Our low-temperature laboratories turn samples and polarisers inside high-field magnets, where ordinary motors fail.
We need a small rotation stage for cryostats, with a light path along its axis of rotation.

1. It turns without end in both directions and keeps its angle with the power off.
2. It slides into a round magnet bore of 25 mm, with its axis across the bore. It takes up to 35 mm of the bore's length and weighs up to 30 g.
3. The light path is clear over at least 5 mm diameter.
4. Used outside that bore, it carries 200 g with the centre of mass 15 mm in front of the load face, and an out-of-balance torque of 10 N mm.
5. Our holders have a 16 mm square foot. Three M2 screws, on corners of an 11 mm square about the axis, reach 2 mm in.
6. Neighbouring positioners bolt to its top or foot with two M2 screws, 13 mm apart, 4.5 mm in front of its back face and reaching 3 mm in.
7. Our controller has one two-wire drive output per axis (0 to 200 V, any waveform, up to 1 kHz) and one three-wire position input with a 2 V supply. The loom takes 0.5 mm pins at 2 mm pitch. Leads are at least 150 mm long.
8. It reaches 2 degrees a second at room temperature, still steps at 4 K, and can be set to 0.002 degrees.
9. It reports its angle over at least 270 degrees, to 0.05 degrees.
10. It works from 4 K to room temperature, at 1e-6 mbar and in 30 T, and survives baking at 100 °C.
11. We buy 300 a year, at no more than 1,200 euros each. The maker is a precision machine shop with a small assembly bench. There is no money for moulds, and only a hand-press tool or two can be paid for.

---

**What the magnet and the controller leave open**

A field of 30 T rules out electromagnetic motors and magnetic sensors. One drive channel rules out a walking piezo drive, which needs several phases. Stick-slip works on one channel: a slow ramp carries the platter along, and a fast edge slips underneath it. Static friction then holds the angle with the power off.

The load sets the friction joint. With its middle 2.25 mm behind the load face, 200 g gives 2 N x 17.25 mm = 35 N mm of tilt. The joint must also hold 10 N mm about the axis.

Cold is the harder case for the drive. A stack with 7.5 µm of stroke keeps about 15% of it in liquid helium, or 1.1 µm. Any play in the drive would swallow that.

**A shaft that twists without a bearing**

A shaft in a sliding bearing loses, because a few microns of play exceed the cold stroke. The shaft is therefore one piece with a frame and twists on four leaf spokes, 0.8 mm thick and 3.5 mm deep. The spokes centre it, carry the load and spring it back.

One stack on one arm would also push the shaft sideways. Two 3 x 3 x 6 mm stacks on opposite sides, 6.5 mm from the axis, give a pure couple. They cannot sit much closer: their inner faces are at 5 mm and the hub's radius is 4.5 mm. The free twist is 7.5 µm / 6.5 mm = 0.066 degrees. Against the spokes I estimate 0.043 degrees, still to be tested.

The ceramic must stay in compression on the fast edge. M2 set screws in the frame load each stack to 120 N, which is 120 / 9 = 13 MPa, and take up its length tolerance. A hinge 0.4 mm thick between arm and shoe keeps the twist out of the stack. The spokes then see an estimated 530 MPa warm, so this piece is titanium grade 5, which yields at about 830 MPa. The drive's cycles come on top, so fatigue must be worked out before release.

**One clamp as bearing and brake**

A ball bearing would still need a separate friction clutch. Instead, a split platter is squeezed onto the shaft's 7 mm journal, which leaves a 0.5 mm wall round a 6 mm light path. The split stays 0.5 mm open, so the whole clamp force reaches the journal. Each half bears on two pads at 45 degrees.

Two M1.2 screws at 9.5 N each put 19 / cos 45° x 2 = 54 N on the four pads. The slip torque is 54 N x 3.5 mm x friction. Gilded pads on the hard-coated journal, run dry, should give 0.15 to 0.3, so 28 to 56 N mm. Molybdenum disulphide at 0.03 in vacuum would give under 6 N mm and drop the load.

A bare screw cannot be set to 9.5 N: over 3.4 mm it stretches by 9.5 x 3.4 / (130,000 x 1.13) = 0.0002 mm. Three disc springs in series under each head spread that force over an estimated 0.09 mm.

A boss makes the seats 4.5 mm long against tilt. A 7.5 mm collar on the shaft runs in a race with 0.04 mm of end play, so the platter cannot walk off.

**Fitting a 25 mm bore**

Body, plate, gap and platter add up to 14.5 mm. With square rear corners, a 23 mm wide body and the 22 mm platter would need a bore of nearly 27 mm. Rounding the rear corners to a 12.25 mm radius brings the stage inside a 24.5 mm circle.

Body and plate hold about 3.5 cm³ of metal: 16 g in titanium, but 29 g in beryllium copper, which would break the mass limit. Aluminium is lighter but shrinks about 0.06 mm more than the titanium frame over the 24 mm pocket. The frame has 0.05 mm of play and would jam. Body, plate and platter are therefore titanium grade 2.

**Reading the angle on three wires**

An optical encoder needs a light source and more wires, and it strains the price. A potentiometer suits the three-wire input. Carbon and silver tracks are printed on one polyimide film, bonded to an alumina ring in the front plate. A two-finger wiper behind the platter joins the resistor to a closed collector ring, so no wire turns. The film runs on under the resistor's gap, and the pads lie outside the wiper's path.

**Making 300 a year without moulds**

- Body and front plate are milled from plate. Lead ducts and potting pockets open to the rear, so leads are laid in instead of threaded through long holes.
- The shaft is turned and bored, its journal ground, and its windows cut by wire erosion, which asks for a start hole in each.
- Both platter halves come from one turned disc, split by wire and kept as a pair.
- Screws are turned from beryllium copper, since bare titanium screws would gall in titanium threads.
- Wiper, cover strip and pads are laser cut, and the wiper is then bent. Only the disc springs need a press tool.
- Stacks, set screws, wire and plugs are bought.

**Leads that can be pulled**

Drive and sensor leads run down separate ducts, 8.5 mm apart. Each bundle is potted over 6 mm in a pocket wider and deeper than its duct, so a pull bears on shoulders and not on solder. Outside a bore, the leads turn rearward above the foot, which stays flat.

**Order of assembly**

1. Bond the stacks into the frame, set the preload and solder the drive wires on the bench.
2. Thread the drive lead, lay the frame on its ledges and screw it down from behind.
3. Bond ring, film and pads to the plate, solder the sensor wires, then screw the plate on.
4. Pot the leads and fit the cover strip.
5. Bond the wiper behind its platter half. Bring each half down the shaft 0.9 mm open and close it over the collar. Fit springs and screws, set the slip torque and lock the threads.
6. Solder the plugs on last, as they pass no lead hole.

**Check against the brief**

- Endless turning: met; no wire crosses and there are no stops. Holding with power off: to be tested; at a friction of 0.15 the platter slips at 28 N mm, against 10.
- Bore: met for the rigid stage, at 24.5 mm. The leads come out 4.25 mm off the middle, where the bore leaves 1.3 mm behind the back for a 1.2 mm bundle. The drawn 3 mm bend won't fit there, so they must leave by the ducts' open ends at the foot; to be tried in a bore. A route past a neighbour is still to be found.
- Length 30 mm of 35, mass 24 g of 30, light path 6 mm against 5: met.
- Load of 200 g: to be tested. I estimate that the clamp opens at 60 N mm of tilt, against 35. One half alone rocks at 19 N x 1.05 mm = 20 N mm, so the holder must be screwed to both halves. It then bridges the split, so slip torque must be checked with a holder on.
- Holder: met; its screws reach 2 mm into a 2.1 mm platter. The clamp heads stand 0.2 mm proud of the load face, but only beyond 8.8 mm from the centre line, and the foot ends at 8 mm. Wider holders need relief.
- Mounting threads: met, 4 mm deep with the 3 mm asked for in full thread. Two drive and three sensor wires, 0.5 mm pins at 2 mm pitch and 200 mm leads: met. Whether the controller gives the stacks' 0.1 A rms must be asked.
- Speed: to be tested. At 45 V a step is about 0.0097 degrees, less up to 0.0066 lost in wind-up with the load out of balance. That leaves 3 degrees a second at 1 kHz.
- Stepping at 4 K: to be tested, and the weakest point. The cold twist is about 0.0065 degrees at 200 V, and wind-up takes 0.0001 degrees per N mm, so the drive stalls near 65 N mm. A clamp at 56 N mm warm grips harder when cold and would stall under an unbalanced load. Slip torque must be set below about 45 N mm. If friction is at the top of its range, that takes a fifth off the clamp force, and the clamp then opens at about 48 N mm of tilt.
- Setting to 0.002 degrees: to be tested; 0.043 / 200 gives 0.0002 degrees a volt. An angle held by voltage can spring back 0.043 degrees at power-off, so the last step must end at 0 V.
- Readout span: met, about 320 degrees. Resolution: to be tested; 0.05 degrees is 0.3 mV. Accuracy: not met by the bare track; that is 0.016% of the span, finer than a printed track's linearity, so each stage needs a calibration table.
- Temperature, vacuum, field and baking: to be tested. The materials are chosen for them.
- Price: not costed; quotes are needed before release. Printed tracks, machining from stock and press tooling for one piece only serve it.
- Wear of the gilded pads sets the life, which is also to be tested.

design.py (build123d, millimetres) builds the pieces and their assembly, and ends with product, the parts list, where each made piece names the folder of its shop programs. Its other words: bodies: what moves as one, the first standing still; joins: how the copies of a body hold; joints: a tree, each at 0 in the pose drawn; holds_by: the pair that keeps a setting, or hand, or load; order: each copy with the way it comes from, and how far; show: about six seconds of the product at work; stands: false if it is held, hung or bolted down; mounted: what a wall, door or bench holds; in_place: wound, tied or threaded where it sits; carries: the load of its use; yearly: how many are made in a year; spec: the ratings, loads, sizes and flows of such a product; turn: leaves its place by turning; harnesses: wires and cables with their ends, holds and runs, cut to length.

FILE: design.py
"""Cryogenic stick-slip piezo rotation stage with a hollow shaft."""
from math import cos, isclose, radians, sin, tan

from build123d import *

# Pieces are built with x to the right, y up and z along the axis of rotation, toward the platter.

WIDTH, HEIGHT, EDGE = 23, 30, 0.2
M12, M16, M2 = 1.2, 1.6, 2                  # ISO metric coarse threads
PITCH = {M12: 0.25, M16: 0.35, M2: 0.4}
CORE = {d: round(d - pitch, 2) for d, pitch in PITCH.items()}
M12_CLEAR, M16_CLEAR = 1.3, 1.7             # ISO 273, fine series
THREAD_DEPTH, RUN_OUT = 4.5, 0.9            # as tapped, with the tap's lead; plain shank under a head

# Body
BODY_T = 9.5
ROUND_R, ROUND_Z = 12.25, 1                 # the rear corners lie on one cylinder, which passes a 25 mm magnet bore
CHANNEL_W, CHANNEL_DEPTH = 9, 1.5
GROOVE_W, GROOVE_DEPTH = 1, 1.5             # open at the top, it vents the sensor leads' well
DUCT_W = 1.5                                # the groove runs on to the foot as the sensor leads' duct; the drive leads have their own across the channel
POCKET_D, POCKET_W, POCKET_DEPTH = 24, 22, 5.2      # breaks through the rear corners as two vent slits
POCKET_R = 1.6
LEDGE_DEPTH, LEDGE_Y, LEDGE_W = 4.2, 5.3, 3.6       # two ledges that widen toward the wall carry the shaft's frame
FRAME_SCREW_Y, FRAME_GRIP = 7, 1.2
WELL_D = 3.4                                # sinks the frame screws, and gives the leads room to turn into their ducts
FUNNEL_D, FUNNEL = 2.5, (3.7, 8.3, -6)      # takes away the corner between the sensor leads' well and their duct
LIGHT_D = 6.2
MOUNT_PITCH, MOUNT_Z, MOUNT_DEPTH = 13, -5, 4       # mounting faces: two ISO M2 threads each, 3 of them full
MOUNT_DRILLED = 6                           # drilled on into the pocket as a vent
SENSOR_PASSAGE, DRIVE_PASSAGE = (2.5, 10.3), (-4, 4.2)      # behind the pads, and behind the window beside the upper stack
BOSS_W, BOSS_L, BOSS_H = 3.2, 2.8, 0.4      # seats of the rear strip
MOUTH_D, MOUTH_DEPTH = 2, 1                 # each seat clears its screw's plain shank and a pitch more
VENT_D, VENT_DEPTH = 2.5, 0.3               # joins the upper strip screw's hole to the pocket

# Front plate
PLATE_T, RECESS_D, RECESS_MOUTH = 1.5, 24.1, 10
SCREW_DX, SCREW_DY, SINK_D = 18, 25, 3.4
CENTRE_D = 11                               # passes the platter's boss with the halves held open

# Shaft; its origin is the middle of the platter. It is one piece with a frame, in which it twists on four leaf spokes.
# The spokes centre it, carry platter and load, and are the spring that keeps both stacks in compression.
BORE_D, JOURNAL_D = 6, 7
COLLAR_D, COLLAR_W, COLLAR_EDGE = 7.5, 2.2, 0.1     # runs in the platter's race, between the journal's two lands
COLLAR_Z = -1.35
STEM_D, SHOULDER_GAP = 8.5, 0.05            # a half that is laid on the shoulder finds the collar
FRAME_D, FRAME_W, FRAME_H, FRAME_T = 23.95, 21.6, 19, 3.5       # its corners fit the pocket
HUB_D, HUB_GAP = 9, 1
WINDOW_W, SLIT, SLIT_R = 17, 0.5, 0.2
SPOKE_T, SPOKE_R, SPOKE_ANGLE = 0.8, 9, 28  # the angle counts from upright; 530 MPa under the preload
ARM_Y, ARM_W, ARM_L = 1.7, 2.6, 7.2
ARM_X = 2.8                                 # the arm's root fills the room from the spoke's slit to the hub's side
HINGE_W, HINGE_L, SHOE_T = 0.4, 0.8, 0.7    # a hinge between arm and shoe keeps the twist out of the stack

# Piezo stacks: 7.5 um on each arm twists the shaft by 0.043 degrees; the platter follows the slow ramp and slips on the fast edge.
# In liquid helium 15% of the stroke is left, which still makes the clamp slip.
# Both stay in compression, warm or cold, with 20 N across the platter or on a load hole.
STACK_W, STACK_L, STACK_X = 3, 6, 6.5
TAB_T, TAB_W, TAB_L = 0.2, 1.2, 3           # solder lands of the two electrodes, at front and rear
BOND, CAP_T = 0.02, 0.8
TAKE_UP, SET_SCREW_L = 0.25, 2.5            # a set screw takes up each stack's length and preloads it to 120 N in 50 degrees
POINT_D, SOCKET_AF, SOCKET_DEPTH = 1, 0.9, 0.8      # ISO 4026 M2
STACK_Y = HINGE_L - ARM_Y + SHOE_T + BOND + STACK_L / 2
CAP_Y = STACK_Y + STACK_L / 2 + BOND
ABUTMENT_Y = CAP_Y + CAP_T + TAKE_UP

# Platter; its x runs along the split. Four gilded pads rub dry on the hard-coated journal, with a friction of 0.15 to 0.3
# in air and in vacuum: it slips at 28 to 56 N mm, and the clamp stays shut under a tilt of 60 N mm from a load on both halves
PLATTER_D, SPLIT, POSE = 22, 0.5, 45
PLATTER_T, PLATTER_GAP = 2.1, 1.4
SEAT_OD, SEAT_L = 9, 4.5                    # a boss at the rear lengthens the seats
LOAD_SQUARE = 11                            # load face: ISO M2 threads, 1.6 at the core, on three corners of this square
NOTCH_X, NOTCH_Y, CLAMP_X = 7.5, 2.25, 9.5
RELIEF_D, RELIEF_AT = 5.2, 1                # 0.1 deep at crown and split, so that each half bears on two pads at 45 degrees
RACE_D, RACE_W = 7.7, COLLAR_W + 0.04

# Screws: thread, length under the head, head and slot
PLATE_SCREW = dict(d=M16, length=3.5, head_d=3, head_h=0.8, slot_w=0.7, slot_h=0.3)
CLAMP_SCREW = dict(d=M12, length=6, head_d=2.5, head_h=0.7, slot_w=0.5, slot_h=0.35)
CLAMP_PLAIN = 3                             # its plain shank guides the springs and the notched half
STRIP_SCREW = dict(d=M16, length=3.5, head_d=3.2, head_h=0.8, slot_w=0.4, slot_h=0.35)   # also holds the frame

# Disc springs, drawn free: three in series on each clamp screw give 9.5 N over 0.09, at 930 MPa at most.
# The first bears round the ear's hole with its bore, the last on the screw's head with its rim.
SPRINGS, SPRING_ID, SPRING_T = 3, 1.25, 0.13
SPRING_CONE, SPRING_H = 0.06, 0.16          # free rise of the cone; height of one disc as fitted

# Angle sensor: both tracks and their leads are printed on one film, on which the wiper runs all round
RING_D, RING_T = 24, 0.5
FILM_T, PAD_T = 0.05, 0.05
PAD_W, PAD_PITCH, PAD_HOLE_D, PAD_HOLE_Y = 1.6, 2, 0.6, 11
PAD_OD = 23.8                               # the pads lie on the film's three tails, outside the wiper's path
RESISTOR_OD, RESISTOR_ID, COLLECTOR_OD = 20, 15.8, 14.8

# Wiper, behind the tapped half
INSULATOR_L, INSULATOR_W, INSULATOR_T = 2, 3.5, 0.5
WIPER_AT = (-3.1, 7.25)
WIPER_T, WIPER_W, FINGER_W = 0.1, 3.3, 0.8
FOOT_L, TIP_L, WIPER_R = 2, 0.6, 0.5
WIPER_ANGLE, WIPER_FREE = 10, 5             # degrees as fitted, and further when free
WIPER_DROP = PLATTER_GAP - FILM_T - INSULATOR_T - WIPER_T
FINGER_L = (WIPER_DROP - (2 * WIPER_R + WIPER_T) * (1 - cos(radians(WIPER_ANGLE)))) / sin(radians(WIPER_ANGLE))

# Rear strip, the cover of leads and frame screws
STRIP_W, STRIP_T, STRIP_R = 8, 0.3, 1
STRIP_L = 27
WING_W, WING_R = 4.8, 0.3                   # from the middle: a wing shuts each duct down to its anchor
STRIP_TOP = HEIGHT / 2 - 0.1                # below the mounting face
STRIP_END = STRIP_SCREW["head_d"] / 2

# Leads: phosphor bronze, 10 ohm a metre, in PTFE that is etched so that epoxy takes on it
WIRE, LEAD_D, BUNDLE_D = "AWG36 phosphor bronze PTFE", 0.55, 1.2        # one wire; a twisted pair or triple
LEAD_L, EXIT_R = 200, 3                     # from anchor to plug; the bend with which it leaves rearward, above the mounting face
DRIVE_AMPS, SENSOR_AMPS = 0.1, 0.0001       # rms of the sawtooth into both stacks; 2 V across the track
ANCHOR_Y, ANCHOR_L = -8, 6                  # epoxy round each bundle takes the pull off the solder joints
ANCHOR_W, ANCHOR_DEPTH = 2.5, 1.8           # wider and deeper than the duct, so that it bears on shoulders
BUSH_D, BUSH_WALL, BUSH_L = 2.5, 0.3, 1.3
SLEEVE_D, SLEEVE_WALL = 1.5, 0.4
GLUE_PLAY = 0.05
COIL_AT, COIL_HEADING, COIL_PITCH = (-30, 35), 45, 1.6      # the leads lie coiled behind the stage, one inside the other
SENSOR_COIL, DRIVE_COIL, COIL_TAIL = (9, 900), (6.6, 1275), 9   # radius and degrees; straight on to the plug

# Plugs: pins on the stage's side, so that the cryostat's live contacts are sockets
PIN_D, PIN_L, PIN_PITCH, CUP_L, PLUG_L = 0.5, 3, 2, 1, 4
HOOD_L, NECK_L, HOOD_WALL = 7, 2, 0.3       # the hood is slid over the soldered cups and filled with epoxy
KEY_W = 0.6                                 # a rib over pin 1 keeps the stacks from being driven backward

PLATTER_Z = PLATTER_GAP + PLATTER_T / 2
FRAME_Z = FRAME_T / 2 - LEDGE_DEPTH - PLATE_T - PLATTER_Z       # the frame's middle, from the shaft's origin
SHOULDER_Z = PLATTER_T / 2 - SEAT_L - SHOULDER_GAP
FLOOR_Z = CHANNEL_DEPTH - BODY_T
SEAT_Z = FLOOR_Z - BOSS_H
GROOVE_X, GROOVE_Z = (CHANNEL_W - GROOVE_W) / 2, FLOOR_Z + GROOVE_DEPTH
DUCT_X, BUNDLE_Z = GROOVE_X + (DUCT_W - GROOVE_W) / 2, GROOVE_Z - BUNDLE_D / 2
WELLS = [(*SENSOR_PASSAGE, -LEDGE_DEPTH - BUSH_L), (*DRIVE_PASSAGE, -POCKET_DEPTH - BUSH_L)]
DUCTS = [(DUCT_X, SENSOR_PASSAGE[1]), (-DUCT_X, DRIVE_PASSAGE[1] + DUCT_W / 2)]     # their upper ends
ANCHORS = [(x, ANCHOR_Y, FLOOR_Z + ANCHOR_DEPTH) for x, _ in DUCTS]
CORNERS = [(x * SCREW_DX / 2, y * SCREW_DY / 2) for x, y in ((-1, 1), (1, 1), (1, -1), (-1, -1))]
STRIP_HOLES = [(0, STRIP_TOP - STRIP_END), (0, STRIP_TOP - STRIP_L + STRIP_END)]
FRAME_HOLES = [(0, FRAME_SCREW_Y), (0, -FRAME_SCREW_Y)]
VENT = (0, POCKET_D / 2 + VENT_DEPTH)
PAD_HOLES = [(i * PAD_PITCH, PAD_HOLE_Y) for i in (-1, 0, 1)]
TAPPED_LOADS = [(x * LOAD_SQUARE / 2, LOAD_SQUARE / 2) for x in (-1, 1)]
NOTCHED_LOADS = [(LOAD_SQUARE / 2, -LOAD_SQUARE / 2)]
CLAMP_HOLES = [Location((x, 0, 0), (90, 0, 0)) for x in (-CLAMP_X, CLAMP_X)]
ON_TOP = (Align.CENTER, Align.CENTER, Align.MIN)
BELOW = (Align.CENTER, Align.CENTER, Align.MAX)
UPWARD, DOWNWARD = (Align.CENTER, Align.MIN), (Align.CENTER, Align.MAX)
UP, DOWN, RIGHT, REAR = (0, 1, 0), (0, -1, 0), (1, 0, 0), (0, 0, -1)


def body_section(channel=True):
    """The body's section from above: x across, y toward the rear."""
    with BuildSketch() as section:
        Rectangle(WIDTH, BODY_T, align=UPWARD)
        with Locations((0, -ROUND_Z)):
            Circle(ROUND_R, mode=Mode.INTERSECT)
        if channel:
            with Locations((0, BODY_T)):
                Rectangle(CHANNEL_W, 2 * CHANNEL_DEPTH, mode=Mode.SUBTRACT)
            with Locations((GROOVE_X, -FLOOR_Z)):
                Rectangle(GROOVE_W, 2 * GROOVE_DEPTH, mode=Mode.SUBTRACT)
    return section.sketch


def sectors(y, width):
    """Above and below the axis: from this height and width outward, with flanks parallel to the spokes."""
    spread = width / 2 + HEIGHT * tan(radians(SPOKE_ANGLE))
    with BuildSketch() as pair:
        with PolarLocations(0, 2):
            Polygon((-width / 2, y), (width / 2, y), (spread, y + HEIGHT), (-spread, y + HEIGHT), align=None)
    return pair.sketch


def pocket_outline(ledges=False):
    with BuildSketch() as pocket:
        Circle(POCKET_D / 2)
        Rectangle(POCKET_W, HEIGHT, mode=Mode.INTERSECT)
        if ledges:
            add(sectors(LEDGE_Y, LEDGE_W), mode=Mode.SUBTRACT)
        fillet([v for v in pocket.vertices() if abs(v.X) > LEDGE_W], POCKET_R)
    return pocket.sketch


def make_body():
    top = Plane((0, HEIGHT / 2, 0), x_dir=(1, 0, 0), z_dir=(0, 1, 0))
    with BuildPart() as body:
        with BuildSketch(top):
            add(body_section())
        extrude(amount=-HEIGHT)
        with BuildSketch(Plane.XY.offset(GROOVE_Z)):
            for x, y in DUCTS:
                SlotCenterPoint((x, -HEIGHT / 2), (x, y), DUCT_W)
        extrude(amount=-BODY_T, mode=Mode.SUBTRACT)
        ends = body.edges().group_by(Axis.Y)
        chamfer(ends[0] + ends[-1], EDGE)
        extrude(pocket_outline(), amount=LEDGE_DEPTH, dir=REAR, mode=Mode.SUBTRACT)
        extrude(pocket_outline(ledges=True), amount=POCKET_DEPTH, dir=REAR, mode=Mode.SUBTRACT)
        with Locations(Plane.XY.offset(FLOOR_Z)), Locations(*STRIP_HOLES):
            Box(BOSS_W, BOSS_L, BOSS_H, align=BELOW)
        Hole(LIGHT_D / 2)
        with Locations(*CORNERS, *STRIP_HOLES):
            Hole(CORE[M16] / 2)
        with Locations(*CORNERS):
            CounterSinkHole(M16 / 2, M16 / 2 + EDGE, THREAD_DEPTH, counter_sink_angle=90)
        with Locations(Plane.XY.offset(SEAT_Z)), Locations(*STRIP_HOLES):
            Hole(M16 / 2, THREAD_DEPTH)
            Hole(MOUTH_D / 2, MOUTH_DEPTH)
        with Locations(VENT):
            Hole(VENT_D / 2, VENT_DEPTH)
        with Locations(*FRAME_HOLES):
            Hole(M16_CLEAR / 2)
        with Locations(SENSOR_PASSAGE, DRIVE_PASSAGE):
            Hole((BUSH_D + GLUE_PLAY) / 2)
        with Locations(*WELLS, *[(x, y, -LEDGE_DEPTH - FRAME_GRIP) for x, y in FRAME_HOLES]):
            Cylinder(WELL_D / 2, BODY_T, align=BELOW, mode=Mode.SUBTRACT)
        with Locations(FUNNEL):
            Cylinder(FUNNEL_D / 2, BODY_T, align=BELOW, mode=Mode.SUBTRACT)
        with BuildSketch(*[Plane(anchor) for anchor in ANCHORS]):
            SlotOverall(ANCHOR_L, ANCHOR_W, rotation=90)
        extrude(amount=-BODY_T, mode=Mode.SUBTRACT)
        with PolarLocations(0, 2), Locations(top), Locations((-MOUNT_PITCH / 2, -MOUNT_Z), (MOUNT_PITCH / 2, -MOUNT_Z)):
            Hole(M2 / 2, MOUNT_DEPTH)
            Hole(CORE[M2] / 2, MOUNT_DRILLED)
    return body.part


def plate_outline():
    with BuildSketch() as outline:
        Rectangle(WIDTH, HEIGHT)
        chamfer(outline.vertices(), EDGE)
    return outline.sketch


def make_front_plate():
    with BuildPart() as plate:
        extrude(plate_outline(), amount=-PLATE_T)
        chamfer(plate.edges().group_by(Axis.Z)[-1], EDGE)
        with BuildSketch():
            Circle(RECESS_D / 2)
            Rectangle(RECESS_D, RECESS_MOUTH)
        extrude(amount=-RING_T, mode=Mode.SUBTRACT)
        Hole(CENTRE_D / 2)
        with Locations(*PAD_HOLES):
            Hole((SLEEVE_D + GLUE_PLAY) / 2)
        with Locations(*CORNERS):
            CounterSinkHole(M16_CLEAR / 2, SINK_D / 2, counter_sink_angle=90)
    return plate.part


def frame_windows():
    """What is cut away round hub, spokes, arms, hinges and shoes."""
    with BuildSketch() as windows:
        Rectangle(WINDOW_W, 2 * ABUTMENT_Y)
        chamfer(windows.vertices(), SLIT)
        add(sectors(SLIT, SLIT), mode=Mode.SUBTRACT)
        Circle(HUB_D / 2 + HUB_GAP)
        with PolarLocations(0, 2), Locations((0, ARM_Y)):
            with Locations((ARM_X, 0)):
                Rectangle(ARM_L - ARM_X, ARM_W, align=(Align.MIN, Align.MIN), mode=Mode.SUBTRACT)
                Rectangle(HUB_D / 2 - ARM_X, ARM_Y, align=(Align.MIN, Align.MAX), mode=Mode.SUBTRACT)
            with Locations((STACK_X, 0)):
                Rectangle(HINGE_W, HINGE_L, align=DOWNWARD, mode=Mode.SUBTRACT)
            with Locations((STACK_X, -HINGE_L)):
                Rectangle(STACK_W + 2 * SLIT_R, SHOE_T, align=DOWNWARD, mode=Mode.SUBTRACT)
        for angle in (-SPOKE_ANGLE, SPOKE_ANGLE):
            Rectangle(SPOKE_T + 2 * SLIT, 2 * SPOKE_R, rotation=angle)
            Rectangle(SPOKE_T, 2 * SPOKE_R, rotation=angle, mode=Mode.SUBTRACT)
        Circle(HUB_D / 2, mode=Mode.SUBTRACT)
        fillet([v for v in windows.vertices() if abs(v.Y) > SLIT_R / 2], SLIT_R)     # the root's side runs smoothly into the hub
    return windows.sketch


def make_shaft():
    with BuildPart() as shaft:
        with BuildSketch(Plane.XY.offset(FRAME_Z)):
            Circle(FRAME_D / 2)
            Rectangle(FRAME_W, FRAME_H, mode=Mode.INTERSECT)
            add(frame_windows(), mode=Mode.SUBTRACT)
        extrude(amount=FRAME_T / 2, both=True)
        with Locations((0, 0, FRAME_Z)):
            Cylinder(STEM_D / 2, SHOULDER_Z - FRAME_Z, align=ON_TOP)
            Cylinder(JOURNAL_D / 2, PLATTER_T / 2 - FRAME_Z, align=ON_TOP)
        with Locations((0, 0, COLLAR_Z)):
            Cylinder(COLLAR_D / 2, COLLAR_W)
        chamfer([e for e in shaft.edges().filter_by(GeomType.CIRCLE) if isclose(e.radius, COLLAR_D / 2)], COLLAR_EDGE)
        Hole(BORE_D / 2)
        with Locations(*FRAME_HOLES):
            Hole(M16 / 2)
        with PolarLocations(0, 2), Locations(Location((STACK_X, -FRAME_H / 2, FRAME_Z), (90, 0, 0))):
            Hole(M2 / 2, FRAME_H / 2 - CAP_Y)
    return shaft.part


def platter_half(side, loads):
    """One half of the turned disc, on the +y or -y side of the split."""
    with BuildPart() as half:
        Cylinder(PLATTER_D / 2, PLATTER_T)
        with Locations((0, 0, PLATTER_T / 2)):
            Cylinder(SEAT_OD / 2, SEAT_L, align=BELOW)
        Hole(JOURNAL_D / 2)
        with PolarLocations(RELIEF_AT, 4):
            Hole(RELIEF_D / 2)
        with Locations((0, 0, COLLAR_Z)):
            Cylinder(RACE_D / 2, RACE_W, mode=Mode.SUBTRACT)
        split(bisect_by=Plane((0, side * SPLIT / 2, 0), z_dir=(0, side, 0)))
        with Locations(*loads):
            Hole(M2 / 2)
    return half.part


def make_tapped_half():
    with BuildPart() as half:
        add(platter_half(1, TAPPED_LOADS))
        with Locations(*CLAMP_HOLES):
            Hole(M12 / 2)
            Hole(M12_CLEAR / 2, SPLIT / 2 + RUN_OUT)
    return half.part


def make_notched_half():
    with BuildPart() as half:
        add(platter_half(-1, NOTCHED_LOADS))
        with Locations(*CLAMP_HOLES):
            Hole(M12_CLEAR / 2)
        with BuildSketch():
            with Locations((NOTCH_X, -NOTCH_Y)):
                Rectangle(PLATTER_D, PLATTER_D, align=(Align.MIN, Align.MAX))
            mirror(about=Plane.YZ)
        extrude(amount=PLATTER_T, both=True, mode=Mode.SUBTRACT)
    return half.part


def slotted_screw(d, length, head_d, head_h, slot_w, slot_h, countersunk=False):
    """The origin lies under the head, and the shank points to -z."""
    with BuildPart() as screw:
        Cylinder(head_d / 2, head_h, align=ON_TOP)
        if countersunk:
            chamfer(screw.edges().sort_by(Axis.Z)[0], (head_d - d) / 2)
        Cylinder(d / 2, length, align=BELOW)
        chamfer(screw.edges().sort_by(Axis.Z)[0], EDGE)
        with Locations((0, 0, head_h)):
            Box(2 * head_d, slot_w, slot_h, align=BELOW, mode=Mode.SUBTRACT)
    return screw.part


def make_plate_screw():
    return slotted_screw(**PLATE_SCREW, countersunk=True)


def make_clamp_screw():
    return slotted_screw(**CLAMP_SCREW)


def make_strip_screw():
    return slotted_screw(**STRIP_SCREW)


def make_disc_spring():
    inner, outer = SPRING_ID / 2, CLAMP_SCREW["head_d"] / 2
    with BuildPart() as spring:
        with BuildSketch(Plane.XZ):
            Polygon((outer, 0), (outer, SPRING_T), (inner, SPRING_CONE + SPRING_T), (inner, SPRING_CONE), align=None)
        revolve(axis=Axis.Z)
    return spring.part


def make_piezo_stack():
    with BuildPart() as stack:
        Box(STACK_W, STACK_L, STACK_W)
        Box(TAB_W, TAB_L, STACK_W + 2 * TAB_T)
    return stack.part


def make_stack_cap():
    with BuildPart() as cap:
        Box(STACK_W, STACK_W, CAP_T, align=ON_TOP)
    return cap.part


def make_preload_screw():
    """The origin is the middle of the socket end, and the flat point lies toward -z."""
    with BuildPart() as screw:
        Cylinder(M2 / 2, SET_SCREW_L, align=BELOW)
        chamfer(screw.edges().sort_by(Axis.Z)[0], (M2 - POINT_D) / 2)
        with BuildSketch():
            RegularPolygon(SOCKET_AF / 2, 6, major_radius=False)
        extrude(amount=-SOCKET_DEPTH, mode=Mode.SUBTRACT)
    return screw.part


def make_sensor_ring():
    with BuildPart() as ring:
        Cylinder(RING_D / 2, RING_T, align=BELOW)
        Hole(CENTRE_D / 2)
        with Locations(*PAD_HOLES):
            Hole(PAD_HOLE_D / 2)
    return ring.part


def tails(inner_d, places=(-1, 0, 1)):
    """Pierced strips from this diameter out to the rim."""
    with BuildSketch() as strips:
        with Locations(*[(i * PAD_PITCH, 0) for i in places]):
            Rectangle(PAD_W, RING_D, align=UPWARD)
            with Locations((0, PAD_HOLE_Y)):
                Circle(PAD_HOLE_D / 2, mode=Mode.SUBTRACT)
        Circle(PAD_OD / 2, mode=Mode.INTERSECT)
        Circle(inner_d / 2, mode=Mode.SUBTRACT)
    return strips.sketch


def arc_band(outer_d, inner_d, gap=0):
    """A ring, open by so much at the top."""
    with BuildSketch() as band:
        Circle(outer_d / 2)
        Circle(inner_d / 2, mode=Mode.SUBTRACT)
        if gap:
            Rectangle(gap, RING_D, align=UPWARD, mode=Mode.SUBTRACT)
    return band.sketch


def conductor_print():
    """Silver, printed first: the collector with its lead to the middle pad, and a lead to each end of the resistor."""
    return arc_band(COLLECTOR_OD, CENTRE_D) + tails(CENTRE_D, [0]) + tails(RESISTOR_ID, [-1, 1])


def resistor_print():
    """Carbon, printed over half the width of both end leads: 320 degrees and 20 kilohm between them."""
    return arc_band(RESISTOR_OD, RESISTOR_ID, 2 * PAD_PITCH)


def make_track_film():
    with BuildPart() as film:
        with BuildSketch():
            add(arc_band(RESISTOR_OD, CENTRE_D))
            add(arc_band(RESISTOR_ID, COLLECTOR_OD, 2 * PAD_PITCH + PAD_W), mode=Mode.SUBTRACT)
            add(tails(RESISTOR_ID))
        extrude(amount=FILM_T)
    return film.part


def pad(place):
    with BuildPart() as strip:
        extrude(tails(RESISTOR_OD, [place]), amount=PAD_T)
    return strip.part


def make_end_pad():
    return pad(1)


def make_middle_pad():
    return pad(0)


def make_wiper_insulator():
    with BuildPart() as insulator:
        Box(INSULATOR_L, INSULATOR_W, INSULATOR_T, align=BELOW)
    return insulator.part


def make_wiper():
    """A foot and two fingers, one for each track; the origin is the middle of the foot's bonded face."""
    with BuildPart() as wiper:
        with BuildSketch(Plane.XZ):
            with BuildLine():
                foot = Line((-FOOT_L / 2, 0), (FOOT_L / 2, 0))
                root = JernArc(foot @ 1, foot % 1, WIPER_R + WIPER_T, -WIPER_ANGLE)
                finger = PolarLine(root @ 1, FINGER_L, -WIPER_ANGLE)
                contact = JernArc(finger @ 1, finger % 1, WIPER_R, 3 * WIPER_ANGLE)
                PolarLine(contact @ 1, TIP_L, 2 * WIPER_ANGLE)
                offset(amount=WIPER_T, side=Side.RIGHT)
            make_face()
        extrude(amount=WIPER_W / 2, both=True)
        with Locations((FOOT_L / 2, 0)):
            Box(2 * FINGER_L, WIPER_W - 2 * FINGER_W, 2 * PLATTER_GAP, align=(Align.MIN, Align.CENTER, Align.CENTER), mode=Mode.SUBTRACT)
    return wiper.part


def make_rear_strip():
    with BuildPart() as strip:
        with BuildSketch() as outline:
            with Locations((0, STRIP_TOP - STRIP_L / 2)):
                RectangleRounded(STRIP_W, STRIP_L, STRIP_R)
            for x, y in DUCTS:
                with Locations((0, ANCHOR_Y)):
                    Rectangle(WING_W, y - ANCHOR_Y, align=(Align.MIN if x > 0 else Align.MAX, Align.MIN))
            fillet(outline.vertices().filter_by_position(Axis.Y, ANCHOR_Y - WING_R, SENSOR_PASSAGE[1] + WING_R), WING_R)
        extrude(amount=STRIP_T)
        Hole(LIGHT_D / 2)
        with Locations(*STRIP_HOLES):
            Hole(M16_CLEAR / 2)
    return strip.part


def tube(d, wall, length):
    with BuildPart() as sleeve:
        Cylinder(d / 2, length, align=ON_TOP)
        Hole(d / 2 - wall)
    return sleeve.part


def make_lead_bush():
    return tube(BUSH_D, BUSH_WALL, BUSH_L)


def make_pad_sleeve():
    return tube(SLEEVE_D, SLEEVE_WALL, PLATE_T - RING_T)


def make_lead_anchor():
    """As cured round the bundle, level with the channel's floor."""
    with BuildPart() as anchor:
        with BuildSketch():
            SlotOverall(ANCHOR_L, ANCHOR_W, rotation=90)
        extrude(amount=-ANCHOR_DEPTH)
        with Locations(Location((0, 0, BUNDLE_Z - FLOOR_Z - ANCHOR_DEPTH), (90, 0, 0))):
            Hole(BUNDLE_D / 2)
    return anchor.part


def make_plug(pins):
    """The origin lies at the mouths of the solder cups, and the pins point toward +y."""
    half, neck = pins * PIN_PITCH / 2, BUNDLE_D / 2 + HOOD_WALL
    with BuildPart() as plug:
        with BuildSketch():
            Polygon((0, -HOOD_L), (neck, -HOOD_L), (neck, NECK_L - HOOD_L), (half, -NECK_L), (half, CUP_L), (0, CUP_L), align=None)
            mirror(about=Plane.YZ)
        extrude(amount=PIN_PITCH / 2, both=True)
        offset(amount=-HOOD_WALL, openings=plug.faces().filter_by(Axis.Y), kind=Kind.INTERSECTION)
        with Locations((0, CUP_L + PLUG_L / 2)):
            Box(2 * half, PLUG_L, PIN_PITCH)
            with Locations((PIN_PITCH / 2 - half, 0, PIN_PITCH / 2)):
                Box(KEY_W, PLUG_L, KEY_W, align=ON_TOP)
        with BuildSketch(Plane.XZ), GridLocations(PIN_PITCH, 0, pins, 1):
            Circle(PIN_D / 2)
        extrude(amount=-(CUP_L + PLUG_L + PIN_L))
    return plug.part

STAGE = Location((0, 0, HEIGHT / 2), (90, 0, 0))        # on the axis, in the face of the front plate
BODY = STAGE * Pos(0, 0, -PLATE_T)
SHAFT = STAGE * Pos(0, 0, PLATTER_Z)
PLATTER = SHAFT * Rot(0, 0, POSE)
WIPER = PLATTER * Pos(*WIPER_AT, -PLATTER_T / 2)
STRIP = BODY * Pos(0, 0, SEAT_Z - STRIP_T)
DRIVES = [SHAFT * Rot(0, 0, turn) * Pos(STACK_X, 0, FRAME_Z) * Rot(90, 0, 0) for turn in (180, 0)]      # z runs from the arm to the set screw
SEATS = [PLATTER * Pos(s * CLAMP_X, -NOTCH_Y, 0) * Rot(90, 0, 0) for s in (1, -1)]
DISCS = [Pos(0, 0, (n + 0.5) * SPRING_H) * Rot(180 * (n + 1), 0, 0) * Pos(0, 0, -(SPRING_CONE + SPRING_T) / 2) for n in range(SPRINGS)]
COIL = Pos(COIL_AT) * Rot(0, 0, COIL_HEADING)
SENSOR_PLUG, DRIVE_PLUG = (COIL * Rot(0, 0, degrees) * Pos(r, COIL_TAIL + HOOD_L, PIN_PITCH / 2) for r, degrees in (SENSOR_COIL, DRIVE_COIL))

if __name__ == "__main__":
    plate_screw, clamp_screw, strip_screw = make_plate_screw(), make_clamp_screw(), make_strip_screw()
    stack, cap, preload_screw = make_piezo_stack(), make_stack_cap(), make_preload_screw()
    disc_spring, end_pad, pad_sleeve = make_disc_spring(), make_end_pad(), make_pad_sleeve()
    assembly = Compound(children=[
        BODY * make_body(),  # Body-1
        *[BODY * Pos(well) * make_lead_bush() for well in WELLS],  # Lead bush
        *[BODY * Pos(anchor) * make_lead_anchor() for anchor in ANCHORS],  # Lead anchor
        SHAFT * make_shaft(),  # Shaft-1
        *[drive * Pos(0, 0, STACK_Y) * Rot(90, 0, 0) * stack for drive in DRIVES],  # Piezo stack
        *[drive * Pos(0, 0, CAP_Y) * cap for drive in DRIVES],  # Stack cap
        *[drive * Pos(0, 0, CAP_Y + CAP_T + SET_SCREW_L) * preload_screw for drive in DRIVES],  # Preload screw
        *[BODY * Pos(x, y, -LEDGE_DEPTH - FRAME_GRIP) * Rot(180, 0, 0) * strip_screw for x, y in FRAME_HOLES],  # Frame screw
        STAGE * make_front_plate(),  # Front plate-1
        *[STAGE * Pos(x, y, (M16 - SINK_D) / 2) * plate_screw for x, y in CORNERS],  # Plate screw
        *[BODY * Pos(x, y) * pad_sleeve for x, y in PAD_HOLES],  # Pad sleeve
        STAGE * make_sensor_ring(),  # Sensor ring-1
        STAGE * make_track_film(),  # Track film-1
        STAGE * Pos(0, 0, FILM_T) * end_pad,  # End pad-1
        STAGE * Pos(0, 0, FILM_T + PAD_T) * Rot(0, 180, 0) * end_pad,  # End pad-2
        STAGE * Pos(0, 0, FILM_T) * make_middle_pad(),  # Middle pad-1
        PLATTER * make_tapped_half(),  # Tapped half-1
        PLATTER * make_notched_half(),  # Notched half-1
        *[seat * disc * disc_spring for seat in SEATS for disc in DISCS],  # Disc spring
        *[seat * Pos(0, 0, SPRINGS * SPRING_H) * clamp_screw for seat in SEATS],  # Clamp screw
        WIPER * make_wiper_insulator(),  # Wiper insulator-1
        WIPER * Pos(0, 0, -INSULATOR_T) * make_wiper(),  # Wiper-1
        STRIP * make_rear_strip(),  # Rear strip-1
        *[STRIP * Pos(x, y) * Rot(180, 0, 90) * strip_screw for x, y in STRIP_HOLES],  # Strip screw
        SENSOR_PLUG * make_plug(3),  # Sensor plug-1
        DRIVE_PLUG * make_plug(2),  # Drive plug-1
    ])

TITANIUM, SPRING_TITANIUM, BECU, COPPER = "titanium grade 2", "titanium grade 5", "beryllium copper", "copper OFHC"
ALUMINA, FILM, PEEK, EPOXY = "ceramic Al2O3", "polyimide film", "PEEK", "cast epoxy"
BARE = "#c6bdb8 titanium"
SPLIT_NORMAL = [-sin(radians(POSE)), 0, cos(radians(POSE))]     # toward the tapped half
NOTCH_SIDE = [-v for v in SPLIT_NORMAL]
OPENED = 0.9                                # each half comes down the shaft so far open, and then closes over the collar
FROM_FRONT, FROM_REAR = {"from": [0, -1, 0], "travel": 20}, {"from": [0, 1, 0], "travel": 10}


def made(name, material, finish, **more):
    return {name: {"folder": name.lower().replace(" ", "_"), "material": material, "finish": finish, **more}}


def thread(male, d, start, end):
    return {"male": male, "d": d, "pitch": PITCH[d], "from": start, "to": end}


def shank(screw, plain=RUN_OUT):
    return [thread(True, screw["d"], [0, 0, -plain], [0, 0, -screw["length"]])]


# Wiring: the stacks lie in parallel, with the live electrodes at the rear, away from the sensor.
# No wire crosses to the platter
STACK_Z = FRAME_T / 2 - LEDGE_DEPTH
RETURN_Z, DRIVE_Z = (STACK_Z + face * (FRAME_T + LEAD_D) / 2 for face in (1, -1))      # a wire that lies on the frame's front or rear
FIXED_END, SHOE_END = STACK_Y + TAB_L / 3, STACK_Y - TAB_L / 3                        # a land takes a joint at each end
BENCH = "Preload screw-2"                   # the stacks are wired before the frame goes in
COLOURS = {"DRIVE": "red", "RETURN": "black", "REF+": "yellow", "WIPER": "white", "REF-": "blue"}


def spot(x, y, z, origin=BODY):
    """A point of the body, or of another origin, in the product's frame."""
    return [round(v, 3) for v in (origin * Pos(x, y, z)).position]


def way(x, y, z, origin=BODY):
    return spot(x, y, z, Location((0, 0, 0), origin.orientation))


def wire(net, start, end, amps):
    return [net, start, end, f"{WIRE} {COLOURS[net]}", amps]


def land(stack, x, y, z, out):
    return {"on": f"Piezo stack-{stack}", "by": "solder", "at": spot(x, y, z), "out": way(*out), "after": BENCH}


def dab(y, z):
    """Epoxy ties a jumper down halfway, clear of spokes and light path."""
    return {"dab": {"by": "glue", "on": "Shaft-1", "at": spot(0, y, z), "along": way(*RIGHT)}}


def cups(plug, place):
    """Soldered on last, as no plug passes a bush."""
    return {"on": plug, "by": "solder", "at": spot(0, 0, 0, place), "out": way(*DOWN, place), "row": way(*RIGHT, place), "pitch": PIN_PITCH,
            "after": plug, "fitted_in_place": True, "keyed": "number of pins, and a rib over pin 1"}


def strain_reliefs(anchor, x, plug, place):
    return {"anchor": {"by": anchor, "at": spot(x, ANCHOR_Y, BUNDLE_Z), "along": way(*DOWN), "after": anchor},
            "hood": {"by": "glue", "on": plug, "at": spot(0, NECK_L / 2 - HOOD_L, 0, place), "along": way(*UP, place), "after": plug}}


def outside(x, r, degrees):
    """From the anchor round the strip's end and down the coil, and on inside the plug's hood."""
    bend = BODY * Pos(x, ANCHOR_Y - ANCHOR_L / 2, BUNDLE_Z - EXIT_R)
    leaving = [spot(0, 0, EXIT_R, bend * Rot(a, 0, 0)) for a in range(0, 91, 15)]
    leaving += [spot(EXIT_R, 0, 0, bend * Pos(-EXIT_R, -EXIT_R) * Rot(0, a, 0)) for a in (15, 30)]
    coil = [spot(r, 0, PIN_PITCH / 2 + COIL_PITCH * (degrees - a) / 360, COIL * Rot(0, 0, a)) for a in range(0, degrees + 1, 15)]
    return [{"via": ["anchor", LEAD_L, *leaving, *coil, "hood"], "cover": "twisted", "dressed": True}, ["hood", 5, "plug"]]


harnesses = [
    {"name": "Drive jumper", "after": BENCH,            # on the hub's rear, between light path and ledge
     "ends": {"upper": land(1, -STACK_X, SHOE_END, DRIVE_Z, (0.5, -1, 0)), "lower": land(2, STACK_X, -STACK_Y, DRIVE_Z, (-1, -0.3, 0))},
     "holds": dab(-4.2, DRIVE_Z),
     "runs": [["upper", 8.5, spot(-3.5, -2.5, DRIVE_Z), "dab", 5.7, "lower"]],
     "wires": [wire("DRIVE", "upper.1", "lower.1", DRIVE_AMPS / 2)]},
    {"name": "Return jumper", "after": BENCH,           # on the frame's front, behind the plate and below the frame screw
     "ends": {"upper": land(1, -STACK_X, SHOE_END, RETURN_Z, DOWN), "lower": land(2, STACK_X, -FIXED_END, RETURN_Z, DOWN)},
     "holds": dab(-8.7, RETURN_Z),
     "runs": [["upper", 14, spot(-STACK_X, -3.5, RETURN_Z), spot(-4.5, -7.5, RETURN_Z), "dab", 8.8, spot(4.5, -8, RETURN_Z), "lower"]],
     "wires": [wire("RETURN", "upper.1", "lower.1", DRIVE_AMPS / 2)]},
    {"name": "Drive lead", "after": "@drive",           # the return dives through the frame's window; both pass the bush and run down the left duct
     "ends": {"live": land(1, -STACK_X - TAB_W / 4, FIXED_END, DRIVE_Z, RIGHT), "return": land(1, -STACK_X - TAB_W / 4, FIXED_END, RETURN_Z, RIGHT),
              "plug": cups("Drive plug-1", DRIVE_PLUG)},
     "holds": strain_reliefs("Lead anchor-2", -DUCT_X, "Drive plug-1", DRIVE_PLUG),
     "runs": [{"via": ["live", 15.5, spot(-4.2, FIXED_END, DRIVE_Z), spot(-4.3, 4.1, -7.7), spot(-4.5, -3, BUNDLE_Z), "anchor"], "dressed": True},
              {"via": ["return", 20.5, spot(-3.8, FIXED_END, RETURN_Z), spot(-3.8, 4.7, -7.9), spot(-3.9, -3, BUNDLE_Z), "anchor"], "dressed": True},
              *outside(-DUCT_X, *DRIVE_COIL)],
     "wires": [wire("DRIVE", "live.1", "plug.1", DRIVE_AMPS), wire("RETURN", "return.1", "plug.2", DRIVE_AMPS)]},
    {"name": "Sensor lead", "after": "@sensor",         # each wire passes its sleeve, and its tinned end the ring, to be soldered in its pad from the front
     "ends": {"pads": {"on": "Sensor ring-1", "by": "solder", "at": spot(0, PAD_HOLE_Y, -RING_T, STAGE), "out": way(*REAR), "row": way(*RIGHT),
                       "pitch": PAD_PITCH, "after": "Middle pad-1"},
              "plug": cups("Sensor plug-1", SENSOR_PLUG)},
     "holds": strain_reliefs("Lead anchor-1", DUCT_X, "Sensor plug-1", SENSOR_PLUG),
     "runs": [["pads", 25.5, spot(*SENSOR_PASSAGE, -LEDGE_DEPTH - BUSH_L / 2), spot(DUCT_X, 7, BUNDLE_Z), "anchor"], *outside(DUCT_X, *SENSOR_COIL)],
     "wires": [wire(net, f"pads.{n}", f"plug.{n}", SENSOR_AMPS) for n, net in enumerate(("REF+", "WIPER", "REF-"), 1)]},
]

product = {
    "name": "Cryogenic piezo rotation stage",
    "yearly": 300,
    "pieces": {
        **made("Body", TITANIUM, BARE, threads=[thread(False, M16, [x, y, 0], [x, y, -THREAD_DEPTH]) for x, y in CORNERS]
               + [thread(False, M16, [x, y, SEAT_Z + MOUTH_DEPTH], [x, y, SEAT_Z + THREAD_DEPTH]) for x, y in STRIP_HOLES]),
        **made("Front plate", TITANIUM, BARE),
        **made("Shaft", SPRING_TITANIUM, BARE,
               threads=[thread(False, M16, [x, y, FRAME_Z - FRAME_T / 2], [x, y, FRAME_Z + FRAME_T / 2]) for x, y in FRAME_HOLES]
               + [thread(False, M2, [s * STACK_X, -s * FRAME_H / 2, FRAME_Z], [s * STACK_X, -s * ABUTMENT_Y, FRAME_Z]) for s in (-1, 1)]),
        **made("Stack cap", SPRING_TITANIUM, BARE),
        **made("Tapped half", TITANIUM, BARE,
               threads=[thread(False, M12, [x, SPLIT / 2 + RUN_OUT, 0], [x, SPLIT / 2 + THREAD_DEPTH, 0]) for x in (-CLAMP_X, CLAMP_X)]),
        **made("Notched half", TITANIUM, BARE),
        **made("Plate screw", BECU, "copper", threads=shank(PLATE_SCREW, 0)),
        **made("Clamp screw", BECU, "copper", threads=shank(CLAMP_SCREW, CLAMP_PLAIN)),
        **made("Strip screw", BECU, "copper", threads=shank(STRIP_SCREW)),
        **made("Frame screw", BECU, "copper", threads=shank(STRIP_SCREW), folder="strip_screw"),
        **made("Disc spring", BECU, "copper", flexible=True),       # mill-hardened strip, yield 1100 MPa; the grade's name has no temper
        **made("Rear strip", BECU, "copper"),
        **made("Sensor ring", ALUMINA, "light grey ceramic"),
        **made("Track film", FILM, "black plastic"),
        **made("End pad", COPPER, "gold"),
        **made("Middle pad", COPPER, "gold"),
        **made("Wiper insulator", ALUMINA, "light grey ceramic"),
        **made("Wiper", BECU, "gold", flexible=True),               # mill-hardened strip as well
        **made("Lead bush", PEEK, "tan plastic"),
        **made("Pad sleeve", PEEK, "tan plastic"),
        **made("Lead anchor", EPOXY, "black plastic"),
        "Piezo stack": {"bought": "multilayer piezo stack 3 x 3 x 6, 200 V, 7.5 um, 0.05 W", "material": "ceramic PZT", "finish": "green ceramic", "grams": 0.42},
        "Preload screw": {"bought": "silver-plated titanium set screw M2 x 2.5, flat point", "material": SPRING_TITANIUM, "finish": "silver", "grams": 0.03,
                          "threads": [thread(True, M2, [0, 0, 0], [0, 0, -SET_SCREW_L])]},
        "Sensor plug": {"bought": "3-pin plug, 2 mm pitch, 1 A, polarised, with solder cups and slide-on hood, PEEK with beryllium copper pins", "material": PEEK, "finish": "tan plastic", "grams": 0.1},
        "Drive plug": {"bought": "2-pin plug, 2 mm pitch, 200 V 1 A, polarised, with solder cups and slide-on hood, PEEK with beryllium copper pins", "material": PEEK, "finish": "tan plastic", "grams": 0.1},
    },
    "bodies": {"frame": ["Body-1"],
               "platter": ["Tapped half-1", "Notched half-1", "Clamp screw-1", "Clamp screw-2", "Wiper insulator-1", "Wiper-1",
                           *[f"Disc spring-{n + 1}" for n in range(2 * SPRINGS)]]},
    "joins": [*[[f"Piezo stack-{n}", end, "glue"] for n in (1, 2) for end in ("Shaft-1", f"Stack cap-{n}")],
              *[[f"Preload screw-{n}", "Shaft-1", "glue"] for n in (1, 2)],           # epoxy locks the threads once the preload is set
              *[[f"Lead {piece}-{n}", "Body-1", "glue"] for piece in ("bush", "anchor") for n in (1, 2)],
              *[[f"Pad sleeve-{n}", "Front plate-1", "glue"] for n in (1, 2, 3)],
              ["Sensor ring-1", "Front plate-1", "glue"], ["Track film-1", "Sensor ring-1", "glue"],
              *[[land, "Track film-1", "glue"] for land in ("End pad-1", "End pad-2", "Middle pad-1")],     # silver epoxy, face to face on the printed leads
              *[[f"Clamp screw-{n}", "Tapped half-1", "glue"] for n in (1, 2)],       # varnish locks the threads once the torque is set
              ["Wiper insulator-1", "Tapped half-1", "glue"], ["Wiper-1", "Wiper insulator-1", "glue"]],
    "joints": [{"name": "turn", "type": "hinge", "on": "frame", "moves": "platter", "at": SHAFT.position, "axis": [0, -1, 0],
                "holds_by": ["Notched half-1", "Shaft-1"]}],
    "harnesses": harnesses,
    "order": [
        {"put": ["Body-1"]},
        {"put": ["Lead bush-1", "Lead bush-2"], **FROM_REAR},
        {"group": "drive", "steps": [{"put": ["Shaft-1"]}, {"put": ["Piezo stack-1", "Piezo stack-2"], **FROM_REAR},
                                     {"put": ["Stack cap-1", "Stack cap-2"], **FROM_REAR},
                                     {"put": ["Preload screw-1"], "from": [0, 0, 1], "travel": 10},
                                     {"put": ["Preload screw-2"], "from": [0, 0, -1], "travel": 10}]},
        {"put": ["@drive"], **FROM_FRONT},
        {"put": ["Frame screw-1", "Frame screw-2"], **FROM_REAR},
        {"group": "sensor", "steps": [{"put": ["Front plate-1"]}, {"put": ["Sensor ring-1"], **FROM_FRONT},
                                      {"put": [f"Pad sleeve-{n}" for n in (1, 2, 3)], **FROM_REAR},
                                      {"put": ["Track film-1"], **FROM_FRONT},
                                      {"put": ["End pad-1", "End pad-2", "Middle pad-1"], **FROM_FRONT}]},
        {"put": ["@sensor"], **FROM_FRONT},
        {"put": [f"Plate screw-{n}" for n in (1, 2, 3, 4)], **FROM_FRONT},
        {"put": ["Lead anchor-1", "Lead anchor-2"], "in_place": "poured"},
        {"put": ["Rear strip-1"], **FROM_REAR},
        {"put": ["Strip screw-1", "Strip screw-2"], **FROM_REAR},
        {"group": "wiper half", "steps": [{"put": ["Tapped half-1"]}, {"put": ["Wiper insulator-1"], **FROM_REAR}, {"put": ["Wiper-1"], **FROM_REAR}]},
        {"put": ["@wiper half"], "path": [[OPENED * v for v in SPLIT_NORMAL], [0, -20, 0]]},
        {"put": ["Notched half-1"], "path": [[OPENED * v for v in NOTCH_SIDE], [0, -20, 0]]},
        *[{"put": [f"Disc spring-{n + 1}", f"Disc spring-{n + 1 + SPRINGS}"], "from": NOTCH_SIDE, "travel": 20} for n in range(SPRINGS)],
        {"put": ["Clamp screw-1", "Clamp screw-2"], "from": NOTCH_SIDE, "travel": 20},
        {"put": ["Sensor plug-1", "Drive plug-1"], "from": [0, 0, 1], "travel": 10},
    ],
    "show": [{"move": {"turn": 360}, "seconds": 4, "steady": True}, {"move": {"turn": 270}, "seconds": 1}, {"move": {"turn": 360}, "seconds": 1}],
    "carries": [{"on": ["Tapped half-1", "Notched half-1"], "newtons": 2.5}],
    "stands": False,
    "mounted": ["Body-1"],
    # 200 V is the limit, for use when cold; 45 V gives full speed when warm
    "spec": {"size": [None, None, HEIGHT], "grams": 24, "volts": 200, "watts": 0.1, "rpm": 0.5, "mbar": 1e-7, "bake_c": 120, "range_c": [-272, 127],
             "vacuum": ["Body-1", "Front plate-1", "Shaft-1", "Tapped half-1", "Notched half-1"],
             "mates": [["Body-1", "M2"], ["Tapped half-1", "M2"], ["Notched half-1", "M2"]],
             "loads": [{"joint": "turn", "newton_metres": 0.015}]},
}
